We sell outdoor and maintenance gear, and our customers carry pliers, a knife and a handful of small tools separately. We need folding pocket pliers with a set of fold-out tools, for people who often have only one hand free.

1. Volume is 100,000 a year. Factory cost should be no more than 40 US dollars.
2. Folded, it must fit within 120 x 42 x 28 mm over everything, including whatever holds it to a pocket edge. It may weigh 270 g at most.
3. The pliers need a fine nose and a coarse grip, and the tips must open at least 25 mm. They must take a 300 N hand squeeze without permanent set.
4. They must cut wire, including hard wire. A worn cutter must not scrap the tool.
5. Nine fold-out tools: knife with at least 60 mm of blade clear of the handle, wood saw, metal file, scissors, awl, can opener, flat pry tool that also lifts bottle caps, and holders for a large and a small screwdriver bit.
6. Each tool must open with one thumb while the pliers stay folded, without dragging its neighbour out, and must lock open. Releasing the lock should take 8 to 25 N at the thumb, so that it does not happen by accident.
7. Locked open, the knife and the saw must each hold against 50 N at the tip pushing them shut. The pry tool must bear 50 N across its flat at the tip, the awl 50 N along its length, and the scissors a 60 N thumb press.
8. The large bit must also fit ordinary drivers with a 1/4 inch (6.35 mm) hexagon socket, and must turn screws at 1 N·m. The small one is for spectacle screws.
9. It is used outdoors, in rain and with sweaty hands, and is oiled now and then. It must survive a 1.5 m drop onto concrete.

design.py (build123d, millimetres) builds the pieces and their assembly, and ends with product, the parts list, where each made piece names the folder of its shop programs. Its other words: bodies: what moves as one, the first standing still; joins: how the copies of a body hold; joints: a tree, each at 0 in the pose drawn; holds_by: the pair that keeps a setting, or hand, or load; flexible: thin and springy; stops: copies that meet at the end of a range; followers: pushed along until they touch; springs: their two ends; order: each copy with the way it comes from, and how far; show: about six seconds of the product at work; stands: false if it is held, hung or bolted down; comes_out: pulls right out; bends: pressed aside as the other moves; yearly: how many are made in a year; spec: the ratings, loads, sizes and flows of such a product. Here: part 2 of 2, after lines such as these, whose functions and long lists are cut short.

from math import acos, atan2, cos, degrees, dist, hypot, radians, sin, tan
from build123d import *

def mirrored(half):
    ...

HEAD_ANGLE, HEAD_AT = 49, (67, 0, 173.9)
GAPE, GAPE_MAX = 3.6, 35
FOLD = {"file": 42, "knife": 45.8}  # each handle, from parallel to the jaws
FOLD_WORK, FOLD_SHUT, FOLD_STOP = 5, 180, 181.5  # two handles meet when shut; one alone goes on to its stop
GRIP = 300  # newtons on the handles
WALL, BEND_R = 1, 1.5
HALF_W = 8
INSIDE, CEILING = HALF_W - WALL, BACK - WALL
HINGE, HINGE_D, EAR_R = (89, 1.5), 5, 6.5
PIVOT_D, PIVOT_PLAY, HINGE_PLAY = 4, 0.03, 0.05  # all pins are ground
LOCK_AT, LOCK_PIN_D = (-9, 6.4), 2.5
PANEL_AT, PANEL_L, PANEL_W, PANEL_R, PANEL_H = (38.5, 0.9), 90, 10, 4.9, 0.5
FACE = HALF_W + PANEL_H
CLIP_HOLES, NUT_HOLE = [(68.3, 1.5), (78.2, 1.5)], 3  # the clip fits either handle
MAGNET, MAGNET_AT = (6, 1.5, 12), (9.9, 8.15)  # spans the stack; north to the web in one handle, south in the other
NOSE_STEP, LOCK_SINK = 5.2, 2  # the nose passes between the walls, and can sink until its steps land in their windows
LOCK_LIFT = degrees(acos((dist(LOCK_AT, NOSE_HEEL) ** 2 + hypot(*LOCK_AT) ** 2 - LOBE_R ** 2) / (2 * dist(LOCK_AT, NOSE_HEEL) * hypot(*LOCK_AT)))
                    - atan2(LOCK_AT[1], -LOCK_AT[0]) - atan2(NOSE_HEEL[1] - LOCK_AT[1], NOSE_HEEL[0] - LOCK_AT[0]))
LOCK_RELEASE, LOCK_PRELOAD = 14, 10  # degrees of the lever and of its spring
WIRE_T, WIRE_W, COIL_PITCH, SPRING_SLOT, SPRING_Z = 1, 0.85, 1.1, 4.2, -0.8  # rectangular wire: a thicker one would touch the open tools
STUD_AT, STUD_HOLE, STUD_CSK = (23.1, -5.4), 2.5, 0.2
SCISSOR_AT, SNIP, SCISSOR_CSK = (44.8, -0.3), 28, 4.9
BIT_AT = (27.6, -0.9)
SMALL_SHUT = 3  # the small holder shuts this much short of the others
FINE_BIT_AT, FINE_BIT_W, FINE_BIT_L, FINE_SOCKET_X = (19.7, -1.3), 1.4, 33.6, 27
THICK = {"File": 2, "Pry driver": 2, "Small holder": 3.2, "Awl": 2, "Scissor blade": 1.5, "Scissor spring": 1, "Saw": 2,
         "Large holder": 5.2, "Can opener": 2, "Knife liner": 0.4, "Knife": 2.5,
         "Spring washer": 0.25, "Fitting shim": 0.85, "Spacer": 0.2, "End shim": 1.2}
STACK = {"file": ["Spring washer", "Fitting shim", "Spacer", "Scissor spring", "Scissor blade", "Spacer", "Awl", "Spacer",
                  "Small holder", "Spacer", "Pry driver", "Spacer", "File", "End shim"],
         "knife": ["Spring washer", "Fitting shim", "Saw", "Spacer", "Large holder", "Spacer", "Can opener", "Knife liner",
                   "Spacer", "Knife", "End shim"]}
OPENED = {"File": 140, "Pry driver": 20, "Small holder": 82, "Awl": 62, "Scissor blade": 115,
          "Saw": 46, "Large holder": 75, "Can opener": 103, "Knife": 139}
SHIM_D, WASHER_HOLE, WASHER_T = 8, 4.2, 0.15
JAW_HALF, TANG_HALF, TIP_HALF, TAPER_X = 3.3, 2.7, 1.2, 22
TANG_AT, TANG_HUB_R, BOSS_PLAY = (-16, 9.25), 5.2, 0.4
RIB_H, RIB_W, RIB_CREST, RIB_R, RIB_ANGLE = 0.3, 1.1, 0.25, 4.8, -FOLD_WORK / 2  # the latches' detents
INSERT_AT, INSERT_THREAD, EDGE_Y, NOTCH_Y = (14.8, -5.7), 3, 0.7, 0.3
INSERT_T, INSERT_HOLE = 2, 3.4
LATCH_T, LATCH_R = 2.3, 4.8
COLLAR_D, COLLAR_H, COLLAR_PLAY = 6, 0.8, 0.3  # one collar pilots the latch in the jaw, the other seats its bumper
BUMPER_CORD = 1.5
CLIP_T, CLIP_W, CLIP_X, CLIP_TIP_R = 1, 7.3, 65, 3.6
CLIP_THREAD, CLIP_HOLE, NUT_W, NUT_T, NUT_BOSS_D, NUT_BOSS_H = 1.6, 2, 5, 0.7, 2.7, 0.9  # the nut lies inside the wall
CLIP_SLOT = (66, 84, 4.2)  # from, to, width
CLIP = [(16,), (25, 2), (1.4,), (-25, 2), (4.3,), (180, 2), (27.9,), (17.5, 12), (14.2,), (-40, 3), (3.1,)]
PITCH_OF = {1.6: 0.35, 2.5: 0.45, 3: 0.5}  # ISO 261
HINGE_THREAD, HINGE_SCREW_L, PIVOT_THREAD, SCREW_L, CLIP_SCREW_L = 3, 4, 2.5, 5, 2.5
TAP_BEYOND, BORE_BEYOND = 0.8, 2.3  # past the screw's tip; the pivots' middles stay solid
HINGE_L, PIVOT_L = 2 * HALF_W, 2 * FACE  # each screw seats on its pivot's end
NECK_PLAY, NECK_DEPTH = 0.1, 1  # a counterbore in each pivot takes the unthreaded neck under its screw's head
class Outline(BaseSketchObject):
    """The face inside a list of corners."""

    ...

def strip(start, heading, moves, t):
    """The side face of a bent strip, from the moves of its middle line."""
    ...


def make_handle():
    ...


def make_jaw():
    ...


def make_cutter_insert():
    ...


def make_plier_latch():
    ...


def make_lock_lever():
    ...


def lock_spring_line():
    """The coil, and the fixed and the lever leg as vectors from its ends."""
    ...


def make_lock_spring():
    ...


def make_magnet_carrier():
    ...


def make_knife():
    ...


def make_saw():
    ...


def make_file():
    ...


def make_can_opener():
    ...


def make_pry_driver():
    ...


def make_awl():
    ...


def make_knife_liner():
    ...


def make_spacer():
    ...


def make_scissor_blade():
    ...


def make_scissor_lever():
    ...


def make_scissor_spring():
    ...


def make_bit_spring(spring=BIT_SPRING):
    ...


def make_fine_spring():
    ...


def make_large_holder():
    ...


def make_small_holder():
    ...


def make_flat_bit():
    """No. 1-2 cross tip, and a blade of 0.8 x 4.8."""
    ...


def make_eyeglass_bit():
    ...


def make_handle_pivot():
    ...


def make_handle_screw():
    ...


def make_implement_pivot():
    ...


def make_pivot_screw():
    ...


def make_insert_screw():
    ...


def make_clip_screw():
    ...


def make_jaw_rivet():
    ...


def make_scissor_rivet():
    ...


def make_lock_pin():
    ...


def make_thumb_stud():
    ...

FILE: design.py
def make_pocket_clip():
    with BuildPart() as clip:
        with BuildSketch(Plane.XZ):
            add(strip((CLIP_X, CLIP_T / 2), 0, CLIP, CLIP_T))
        extrude(amount=CLIP_W / 2, both=True)
        tip = clip.part.bounding_box().min.X + 0.15
        with BuildSketch():
            Outline(mirrored([(100, CLIP_W / 2), (tip, CLIP_W / 2, CLIP_TIP_R)]))
            with Locations(*[(x, 0) for x, y in CLIP_HOLES]):
                Circle(CLIP_HOLE / 2, mode=Mode.SUBTRACT)
        extrude(amount=8, both=True, mode=Mode.INTERSECT)
        with BuildSketch(Plane.XY.offset(3)), Locations(((CLIP_SLOT[0] + CLIP_SLOT[1]) / 2, 0)):  # the screws go in through it
            SlotOverall(CLIP_SLOT[1] - CLIP_SLOT[0], CLIP_SLOT[2])
        extrude(amount=4, mode=Mode.SUBTRACT)
    return clip.part


def make_clip_nut():
    with BuildPart() as nut:
        with BuildSketch():
            SlotArc(Edge.make_line(*CLIP_HOLES), NUT_W)
        extrude(amount=NUT_T)
        with BuildSketch(), Locations(*CLIP_HOLES):
            Circle(NUT_BOSS_D / 2)
        extrude(amount=-NUT_BOSS_H)
        with Locations(*CLIP_HOLES):
            Hole(CLIP_THREAD / 2)
    return nut.part


def make_shim(t):
    with BuildPart() as shim:
        Cylinder(SHIM_D / 2, t)
        Hole(PIVOT_D / 2 + 0.03)
    return shim.part


def make_spring_washer():
    """Curved, and drawn as fitted; free, it is 0.5 high."""
    bow = THICK["Spring washer"] - WASHER_T
    with BuildPart() as washer:
        with BuildSketch(Plane.XZ):
            with BuildLine():
                SagittaArc((-SHIM_D / 2 - 0.1, -bow / 2), (SHIM_D / 2 + 0.1, -bow / 2), bow)
            trace(line_width=WASHER_T)
        extrude(amount=SHIM_D, both=True)
        Cylinder(SHIM_D / 2, 2, mode=Mode.INTERSECT)
        Hole(WASHER_HOLE / 2)
    return washer.part


def make_bumper():
    with BuildPart() as ring:
        Torus((COLLAR_D + BUMPER_CORD) / 2, BUMPER_CORD / 2)
    return ring.part


def make_magnet():
    with BuildPart() as magnet:
        Box(*MAGNET)
    return magnet.part


# ---- Places
def levels(side):
    """Each layer of a stack with the z of its middle."""
    names = STACK[side]
    return [(name, sum(THICK[n] for n in names[:i]) + THICK[name] / 2 - INSIDE - PANEL_H) for i, name in enumerate(names)]


def level_of(name):
    return next(z for side in STACK for n, z in levels(side) if n == name)


FLIP = Rot(180, 0, 0)
HEAD = Location(HEAD_AT, (90, 0, 0)) * Rot(Z=HEAD_ANGLE)
JAW_AT = {"file": HEAD * Rot(Z=-GAPE / 2), "knife": HEAD * FLIP * Rot(Z=-GAPE / 2)}
HANDLE_AT = {s: JAW_AT[s] * Location(TANG_AT, -FOLD[s]) * Pos(-HINGE[0], -HINGE[1]) for s in STACK}
SIDE_OF = {name: side for side in STACK for name in STACK[side]}
TOOL_AT = {name: HANDLE_AT[SIDE_OF[name]] * Pos(Z=level_of(name)) * Rot(Z=-angle) for name, angle in OPENED.items()}
LIFTED = Location(LOCK_AT, LOCK_LIFT) * Pos(-LOCK_AT[0], -LOCK_AT[1])
SPRING_AT = Pos(*LOCK_AT, SPRING_Z)
LATCH_Z = JAW_HALF + RIB_H + LATCH_T / 2
BUMPER_Z = (LATCH_Z + LATCH_T / 2 + INSIDE) / 2


def both(place, piece, frames=HANDLE_AT):
    return [frames[side] * place * piece for side in STACK]

def layers(name, piece):
    return [HANDLE_AT[side] * Pos(Z=z) * piece for side in STACK for n, z in levels(side) if n == name]


if __name__ == "__main__":
    blade_t, latch, bumper, clip_screw = THICK["Scissor blade"], make_plier_latch(), make_bumper(), make_clip_screw()
    scissors, clip_at = TOOL_AT["Scissor blade"], HANDLE_AT["knife"] * Pos(0, CLIP_HOLES[0][1], -FACE) * FLIP
    assembly = Compound(children=[
        *both(Pos(), make_jaw(), JAW_AT),  # Jaw
        HEAD * make_jaw_rivet(),  # Jaw rivet-1
        *both(Pos(), make_cutter_insert(), JAW_AT),  # Cutter insert
        *both(Pos(*INSERT_AT, INSERT_T), make_insert_screw(), JAW_AT),  # Insert screw
        *both(Pos(), make_handle()),  # Handle

        *both(Pos(*HINGE, -HALF_W) * FLIP, make_handle_pivot()),  # Handle pivot
        *both(Pos(*HINGE, HALF_W), make_handle_screw()),  # Handle screw
        *[HANDLE_AT[side] * Pos(*HINGE, s * LATCH_Z) * latch for side in STACK for s in (1, -1)],  # Plier latch
        *[HANDLE_AT[side] * Pos(*HINGE, s * BUMPER_Z) * bumper for side in STACK for s in (1, -1)],  # Bumper
        *both(Pos(Z=FACE), make_implement_pivot()),  # Implement pivot
        *both(Pos(Z=-FACE) * FLIP, make_pivot_screw()),  # Pivot screw
        *both(LIFTED, make_lock_lever()),  # Lock lever
        *both(Pos(LOCK_AT), make_lock_pin()),  # Lock pin
        *both(SPRING_AT, make_lock_spring()),  # Lock spring
        *both(Pos(), make_magnet_carrier()),  # Magnet carrier
        *both(Pos(MAGNET_AT), make_magnet()),  # Magnet
        *layers("Spring washer", make_spring_washer()),  # Spring washer
        *layers("Fitting shim", make_shim(THICK["Fitting shim"])),  # Fitting shim
        *layers("Spacer", make_spacer()),  # Spacer
        *layers("End shim", make_shim(THICK["End shim"])),  # End shim
        TOOL_AT["File"] * make_file(),  # File-1
        TOOL_AT["Pry driver"] * make_pry_driver(),  # Pry driver-1
        TOOL_AT["Small holder"] * make_small_holder(),  # Small holder-1
        TOOL_AT["Small holder"] * make_fine_spring(),  # Fine spring-1
        TOOL_AT["Small holder"] * Pos(FINE_BIT_AT[0] + FINE_BIT_L / 2, FINE_BIT_AT[1]) * make_eyeglass_bit(),  # Eyeglass bit-1
        TOOL_AT["Awl"] * make_awl(),  # Awl-1
        scissors * make_scissor_blade(),  # Scissor blade-1
        scissors * Location((*SCISSOR_AT, -blade_t), -SNIP) * make_scissor_lever(),  # Scissor lever-1
        scissors * Pos(*SCISSOR_AT, -blade_t / 2) * make_scissor_rivet(),  # Scissor rivet-1
        scissors * Pos(Z=level_of("Scissor spring") - level_of("Scissor blade")) * make_scissor_spring(),  # Scissor spring-1
        TOOL_AT["Saw"] * make_saw(),  # Saw-1
        TOOL_AT["Large holder"] * make_large_holder(),  # Large holder-1
        TOOL_AT["Large holder"] * make_bit_spring(),  # Bit spring-1
        TOOL_AT["Large holder"] * Pos(BIT_AT) * make_flat_bit(),  # Flat bit-1
        TOOL_AT["Can opener"] * make_can_opener(),  # Can opener-1
        HANDLE_AT["knife"] * Pos(Z=level_of("Knife liner")) * make_knife_liner(),  # Knife liner-1
        TOOL_AT["Knife"] * make_knife(),  # Knife-1
        TOOL_AT["Knife"] * Pos(*STUD_AT, THICK["Knife"] / 2) * make_thumb_stud(),  # Thumb stud-1
        HANDLE_AT["knife"] * Pos(Z=WALL - FACE) * make_clip_nut(),  # Clip nut-1
        clip_at * make_pocket_clip(),  # Pocket clip-1
        *[clip_at * Pos(x, 0, CLIP_T) * clip_screw for x, y in CLIP_HOLES],  # Clip screw
    ])


# ---- Product
def point(frame, *p):
    return tuple((frame * Pos(*p)).position)


def way(frame, *v):
    return tuple(Vector(point(frame, *v)) - frame.position)


def made(name, finish, material="stainless steel 420", **more):
    return {name: {"folder": name.lower().replace(" ", "_"), "material": material, "finish": finish, **more}}


def thread(male, d, z0, z1, at=(0, 0)):
    return [{"male": male, "d": d, "pitch": PITCH_OF[d], "from": [*at, z0], "to": [*at, z1]}]


def hinge(name, on, moves, frame, at, lo, hi, **more):
    return {"name": name, "type": "hinge", "on": on, "moves": moves, "at": point(frame, *at), "axis": way(frame, 0, 0, -1), "range": [lo, hi], **more}


def put(copy, frame, *moves):
    return {"put": [copy], "path": [way(frame, *m) for m in moves]}


STEEL, BLACK = "stainless steel", "blackened steel"
BRONZE = "#5f523f paint"
N = {"file": 1, "knife": 2}
LAYERS = [name for side in STACK for name in STACK[side]]
COPIES = [f"{name}-{LAYERS[:i + 1].count(name)}" for i, name in enumerate(LAYERS)]
STACKED = {"file": COPIES[:len(STACK["file"])], "knife": COPIES[len(STACK["file"]):]}
CARRIED = {"Small holder": ["Fine spring-1"], "Large holder": ["Bit spring-1"], "Knife": ["Thumb stud-1"], "Scissor blade": ["Scissor spring-1"]}
SHUT = {name: (SMALL_SHUT if name == "Small holder" else 0) - angle for name, angle in OPENED.items()}
LOCKED = {name: 180 - angle for name, angle in OPENED.items()}
STOWED = {"snip": SNIP, **SHUT}
WORKING = {f"{side} fold": FOLD_WORK - FOLD[side] for side in STACK}
FOLDED = {f"{side} fold": FOLD_SHUT - FOLD[side] for side in STACK}
FIRST = {"File": {"Saw": SHUT["Saw"]}, "Scissor blade": {"snip": SNIP}}  # what must be out of an implement's way
BITS, BIT_PULL = [("Eyeglass bit", "Small holder", "Fine spring", FINE_BIT_AT), ("Flat bit", "Large holder", "Bit spring", BIT_AT)], 18
COIL, *LEGS = lock_spring_line()
LOCK_RANGE = LOCK_LIFT - LOCK_RELEASE, LOCK_LIFT + LOCK_SINK

bodies, joints, stops, followers, springs, joins, handle_groups = {}, [], [], [], [], [], []
for side, n in N.items():
    frame, handle, lever = HANDLE_AT[side], f"{side} handle", f"{side} lock"
    tools = [name for name in STACK[side] if name in OPENED]
    bodies[f"{side} jaw"] = [f"{name}-{n}" for name in ("Jaw", "Cutter insert", "Insert screw")] + ["Jaw rivet-1"] * (n == 1)
    bodies[handle] = ([f"{name}-{n}" for name in ("Handle", "Handle pivot", "Handle screw", "Implement pivot", "Pivot screw", "Lock pin",
                                                  "Lock spring", "Magnet carrier", "Magnet")]
                      + [f"{name}-{k}" for name in ("Plier latch", "Bumper") for k in (2 * n - 1, 2 * n)]  # latches sink into their detents
                      + [copy for copy in STACKED[side] if copy[:-2] not in [*OPENED, "Scissor spring"]]
                      + ["Clip nut-1", "Pocket clip-1", "Clip screw-1", "Clip screw-2"] * (side == "knife"))
    bodies[lever] = [f"Lock lever-{n}"]
    # The latches hold a handle at the two ends of its swing and only drag between; folded, the magnets draw the dimples together
    joints += [hinge(f"{side} fold", f"{side} jaw", handle, frame, HINGE, WORKING[f"{side} fold"], FOLD_STOP - FOLD[side],
                     after={**STOWED, "jaws": -GAPE}, holds_by=[f"Plier latch-{2 * n}", f"Jaw-{n}"]),
               hinge(lever, handle, lever, frame, LOCK_AT, *LOCK_RANGE)]
    stops += [{"joint": f"{side} fold", "at": WORKING[f"{side} fold"], "between": [f"Handle-{n}", f"Jaw-{n}"]},
              {"joint": f"{side} fold", "at": FOLD_STOP - FOLD[side], "between": [f"Plier latch-{2 * n}", f"Jaw-{n}"]},
              *[{"joint": lever, "at": at, "between": [f"Lock lever-{n}", f"Handle-{n}"]} for at in LOCK_RANGE]]
    for name in tools:
        shim = STACKED[side][STACK[side].index(name) + 1]
        bodies[name] = [f"{name}-1"] + CARRIED.get(name, [])
        # The magnet holds an implement shut, the washer and the lever drag on it half open, and the lever locks it open until lifted
        joints.append(hinge(name, handle, name, frame, (0, 0), SHUT[name], LOCKED[name], after=FIRST.get(name, {}), holds_by=[shim, f"{name}-1"]))
        stops += [{"joint": name, "at": SHUT[name], "between": [f"{name}-1", f"Magnet carrier-{n}" if name == "Scissor blade" else f"Handle-{n}"]},
                  {"joint": name, "at": LOCKED[name], "between": [f"{name}-1", f"Lock lever-{n}"]}]
    followers.append({"joint": lever, "between": [f"Lock lever-{n}"] + [f"{name}-1" for name in reversed(tools)], "toward": 1})
    springs.append({"copy": f"Lock spring-{n}", "from": [handle, point(frame * SPRING_AT, COIL @ 0 + LEGS[0])],
                    "to": [lever, point(frame * SPRING_AT, COIL @ 1 + LEGS[1])]})
    joins += [[f"Magnet-{n}", f"Handle-{n}", "glue"], [f"Lock pin-{n}", f"Handle-{n}", "stake"]]
    washer, shim, *between, last = STACKED[side]
    handle_groups.append({"group": handle, "steps": [  # a slave pin takes each layer as it goes in, and the pivot pushes it out
        {"put": [f"Handle-{n}"]},
        {**put(f"Lock lever-{n}", frame, (4, 0, 0), (0, 12, 0)), "turn": {"at": point(frame, -5.5, 9.2), "axis": way(frame, 0, 0, 1), "angle": 45}},
        put(f"Lock spring-{n}", frame, (-12, 0, 0)), put(f"Lock pin-{n}", frame, (0, 0, 22)),
        put(f"Magnet carrier-{n}", frame, (0, -20, 0)), put(f"Magnet-{n}", frame, (0, -20, 0)),
        *[put(copy, frame, (0, 0, z), (0, -12, 0)) for copy, z in ((washer, 1), (shim, 1), (last, -1))],
        *[put("@" + copy[:-2] if copy[:-2] in CARRIED else copy, frame, (0, -25, 0)) for copy in between if copy != "Scissor spring-1"],
        put(f"Implement pivot-{n}", frame, (0, 0, 20)), put(f"Pivot screw-{n}", frame, (0, 0, -8))]})
bodies |= {"scissor lever": ["Scissor lever-1", "Scissor rivet-1"], "eyeglass bit": ["Eyeglass bit-1"], "flat bit": ["Flat bit-1"]}
scissors, small, large = TOOL_AT["Scissor blade"], TOOL_AT["Small holder"], TOOL_AT["Large holder"]

product = {
    "name": "Folding multi-tool pliers",
    "yearly": 100000,
    "pieces": {
        **made("Jaw", STEEL), **made("Jaw rivet", STEEL, set=True),
        **made("Cutter insert", STEEL, "tool steel O1"),
        **made("Handle", BRONZE), **made("Plier latch", STEEL),
        **made("Handle pivot", BLACK, threads=thread(False, HINGE_THREAD, NECK_DEPTH - HINGE_L, HINGE_SCREW_L + TAP_BEYOND - HINGE_L)),
        **made("Handle screw", BLACK, "stainless steel 304", threads=thread(True, HINGE_THREAD, -PITCH_OF[HINGE_THREAD], -HINGE_SCREW_L)),
        **made("Implement pivot", BLACK, threads=thread(False, PIVOT_THREAD, NECK_DEPTH - PIVOT_L, SCREW_L + TAP_BEYOND - PIVOT_L)),
        **made("Lock lever", BLACK), **made("Lock pin", BLACK, set=True),
        **made("Lock spring", STEEL, "stainless spring steel 301", flexible=True), **made("Magnet carrier", "#4a4640 plastic", "acetal (POM)"),
        **made("Knife", BLACK), **made("Thumb stud", BLACK, "stainless steel 304", set=True), **made("Knife liner", STEEL, "stainless spring steel 301"),
        **made("Spacer", STEEL, "stainless spring steel 301"),
        **made("File", STEEL),
        **made("Saw", STEEL), **made("Can opener", STEEL), **made("Pry driver", STEEL), **made("Awl", STEEL),
        **made("Scissor blade", STEEL), **made("Scissor lever", STEEL), **made("Scissor rivet", STEEL, "stainless steel 304", set=True),
        **made("Scissor spring", STEEL, flexible=True),  # only its leaf bends; its plate is drawn as when locked open
        **made("Large holder", STEEL), **made("Bit spring", STEEL, flexible=True),
        **made("Small holder", STEEL), **made("Fine spring", STEEL, flexible=True),
        **made("Flat bit", BLACK, "tool steel O1"), **made("Eyeglass bit", BLACK, "tool steel O1"),
        **made("Insert screw", STEEL, "stainless steel 304", threads=thread(True, INSERT_THREAD, -PITCH_OF[INSERT_THREAD], -SCREW_L)),
        **made("Pocket clip", BLACK),
        **made("Clip screw", STEEL, "stainless steel 304", threads=thread(True, CLIP_THREAD, -PITCH_OF[CLIP_THREAD], -CLIP_SCREW_L)),
        **made("Clip nut", STEEL, threads=[t for at in CLIP_HOLES for t in thread(False, CLIP_THREAD, NUT_T, -NUT_BOSS_H, at)]),
        "Pivot screw": {"bought": "button head screw M2.5 x 5, ISO 7380, hexalobular T8, thread lock", "material": "stainless steel 304", "finish": BLACK,
                        "threads": thread(True, PIVOT_THREAD, 0, -SCREW_L)},
        "End shim": {"bought": "shim ring 4 x 8 x 1.2, stainless, DIN 988", "material": "stainless steel 304", "finish": STEEL},
        "Fitting shim": {"bought": "shim ring 4 x 8 x 0.85, stainless, chosen from a range in steps of 0.05", "material": "stainless steel 304", "finish": STEEL},
        "Spring washer": {"bought": "curved spring washer 4.2 x 8 x 0.15, free height 0.5, 19 N/mm", "material": "stainless spring steel 301",
                          "finish": STEEL, "flexible": True},
        "Bumper": {"bought": "ORING 6x1.5", "material": "rubber NBR"},  # the latch's spring, drawn unsqueezed
        "Magnet": {"bought": "block magnet 12 x 6 x 1.5, neodymium N52, nickel plated", "material": "neodymium", "finish": "nickel", "grams": 0.8},
    },
    "bodies": bodies,
    # Every screw goes in with thread lock, and the jaw and scissor rivets hold both halves between their heads
    "joins": joins + [["Jaw rivet-1", "Jaw-1", "stake"], ["Scissor rivet-1", "Scissor lever-1", "stake"], ["Thumb stud-1", "Knife-1", "stake"],
                      ["Bit spring-1", "Large holder-1", "clamp"], ["Fine spring-1", "Small holder-1", "clamp"]],
    "joints": [hinge("jaws", "file jaw", "knife jaw", HEAD * FLIP, (0, 0), -GAPE, GAPE_MAX - GAPE, holds_by=["Jaw-1", "Jaw-2"]), *joints,
               hinge("snip", "Scissor blade", "scissor lever", scissors * FLIP, (SCISSOR_AT[0], -SCISSOR_AT[1]), 0, SNIP),
               *[{"name": bit.lower(), "type": "slide", "on": holder, "moves": bit.lower(), "at": point(TOOL_AT[holder], *at),
                  "axis": way(TOOL_AT[holder], 1, 0, 0), "range": [0, BIT_PULL], "comes_out": True, "holds_by": [f"{spring}-1", f"{bit}-1"]}
                 for bit, holder, spring, at in BITS]],
    "stops": stops + [{"joint": "jaws", "at": at, "between": ["Jaw-1", "Jaw-2"]} for at in (-GAPE, GAPE_MAX - GAPE)]
    + [{"joint": "snip", "at": SNIP, "between": ["Scissor lever-1", "Scissor blade-1"]}]
    + [{"joint": bit.lower(), "at": 0, "between": [f"{bit}-1", f"{holder}-1"]} for bit, holder, *_ in BITS],
    "followers": followers,  # the thumb lifts a lever by its tabs to free a locked implement
    "springs": springs,
    # The scissor leaf and the bit springs are drawn unloaded, by their preload inside what they press
    "bends": [["Scissor spring-1", "Scissor lever-1"], *[[f"{spring}-1", f"{bit}-1"] for bit, _, spring, _ in BITS]],
    "order": [
        {"group": "Scissor blade", "steps": [{"put": ["Scissor blade-1"]}, put("Scissor lever-1", scissors, (0, 0, -6)),
                                             put("Scissor rivet-1", scissors, (0, 0, 6)), put("Scissor spring-1", scissors, (0, 0, -6))]},
        {"group": "Small holder", "steps": [{"put": ["Small holder-1"]}, put("Fine spring-1", small, (0, 0, 5)), put("Eyeglass bit-1", small, (20, 0, 0))]},
        {"group": "Large holder", "steps": [{"put": ["Large holder-1"]}, put("Bit spring-1", large, (0, 0, -6)), put("Flat bit-1", large, (20, 0, 0))]},
        {"group": "Knife", "steps": [{"put": ["Knife-1"]}, put("Thumb stud-1", TOOL_AT["Knife"], (0, 0, 6))]},
        *handle_groups,
        {"put": ["Jaw-1"]}, put("Jaw-2", HEAD, (0, 0, 20)), put("Jaw rivet-1", HEAD, (0, 0, 12)),
        *[put(f"{name}-{n}", JAW_AT[side], (0, 0, 10)) for side, n in N.items() for name in ("Cutter insert", "Insert screw")],
        *[step for side, n in N.items() for step in [
            *[put(f"{name}-{k}", HANDLE_AT[side], (0, 0, z)) for name in ("Plier latch", "Bumper") for k, z in ((2 * n - 1, 10), (2 * n, -10))],
            put(f"@{side} handle", HANDLE_AT[side], (-30, 0, 0)), put(f"Handle pivot-{n}", HANDLE_AT[side], (0, 0, -20)),
            put(f"Handle screw-{n}", HANDLE_AT[side], (0, 0, 8))]],
        put("Clip nut-1", HANDLE_AT["knife"], (0, 0, 2), (0, -15, 0)),
        *[put(copy, HANDLE_AT["knife"], (0, 0, -10)) for copy in ("Pocket clip-1", "Clip screw-1", "Clip screw-2")]],
    "show": [{"move": {"snip": SNIP}, "seconds": 0.4}, {"move": {"snip": 0}, "seconds": 0.3},
             {"move": {"snip": SNIP, "Saw": SHUT["Saw"]}, "seconds": 0.4}, {"move": SHUT, "seconds": 0.9},
             {"move": {**WORKING, "jaws": 25}, "seconds": 0.8}, {"move": {"jaws": -GAPE}, "seconds": 0.6},
             {"move": FOLDED, "seconds": 1.3}, {"move": {"Knife": LOCKED["Knife"]}, "seconds": 1.2}],
    "stands": False,
    "spec": {"grams": 245, "drop_mm": 1500, "use": "held, outdoor",
             "loads": [{"joint": "jaws", "newtons": GRIP}]},
}
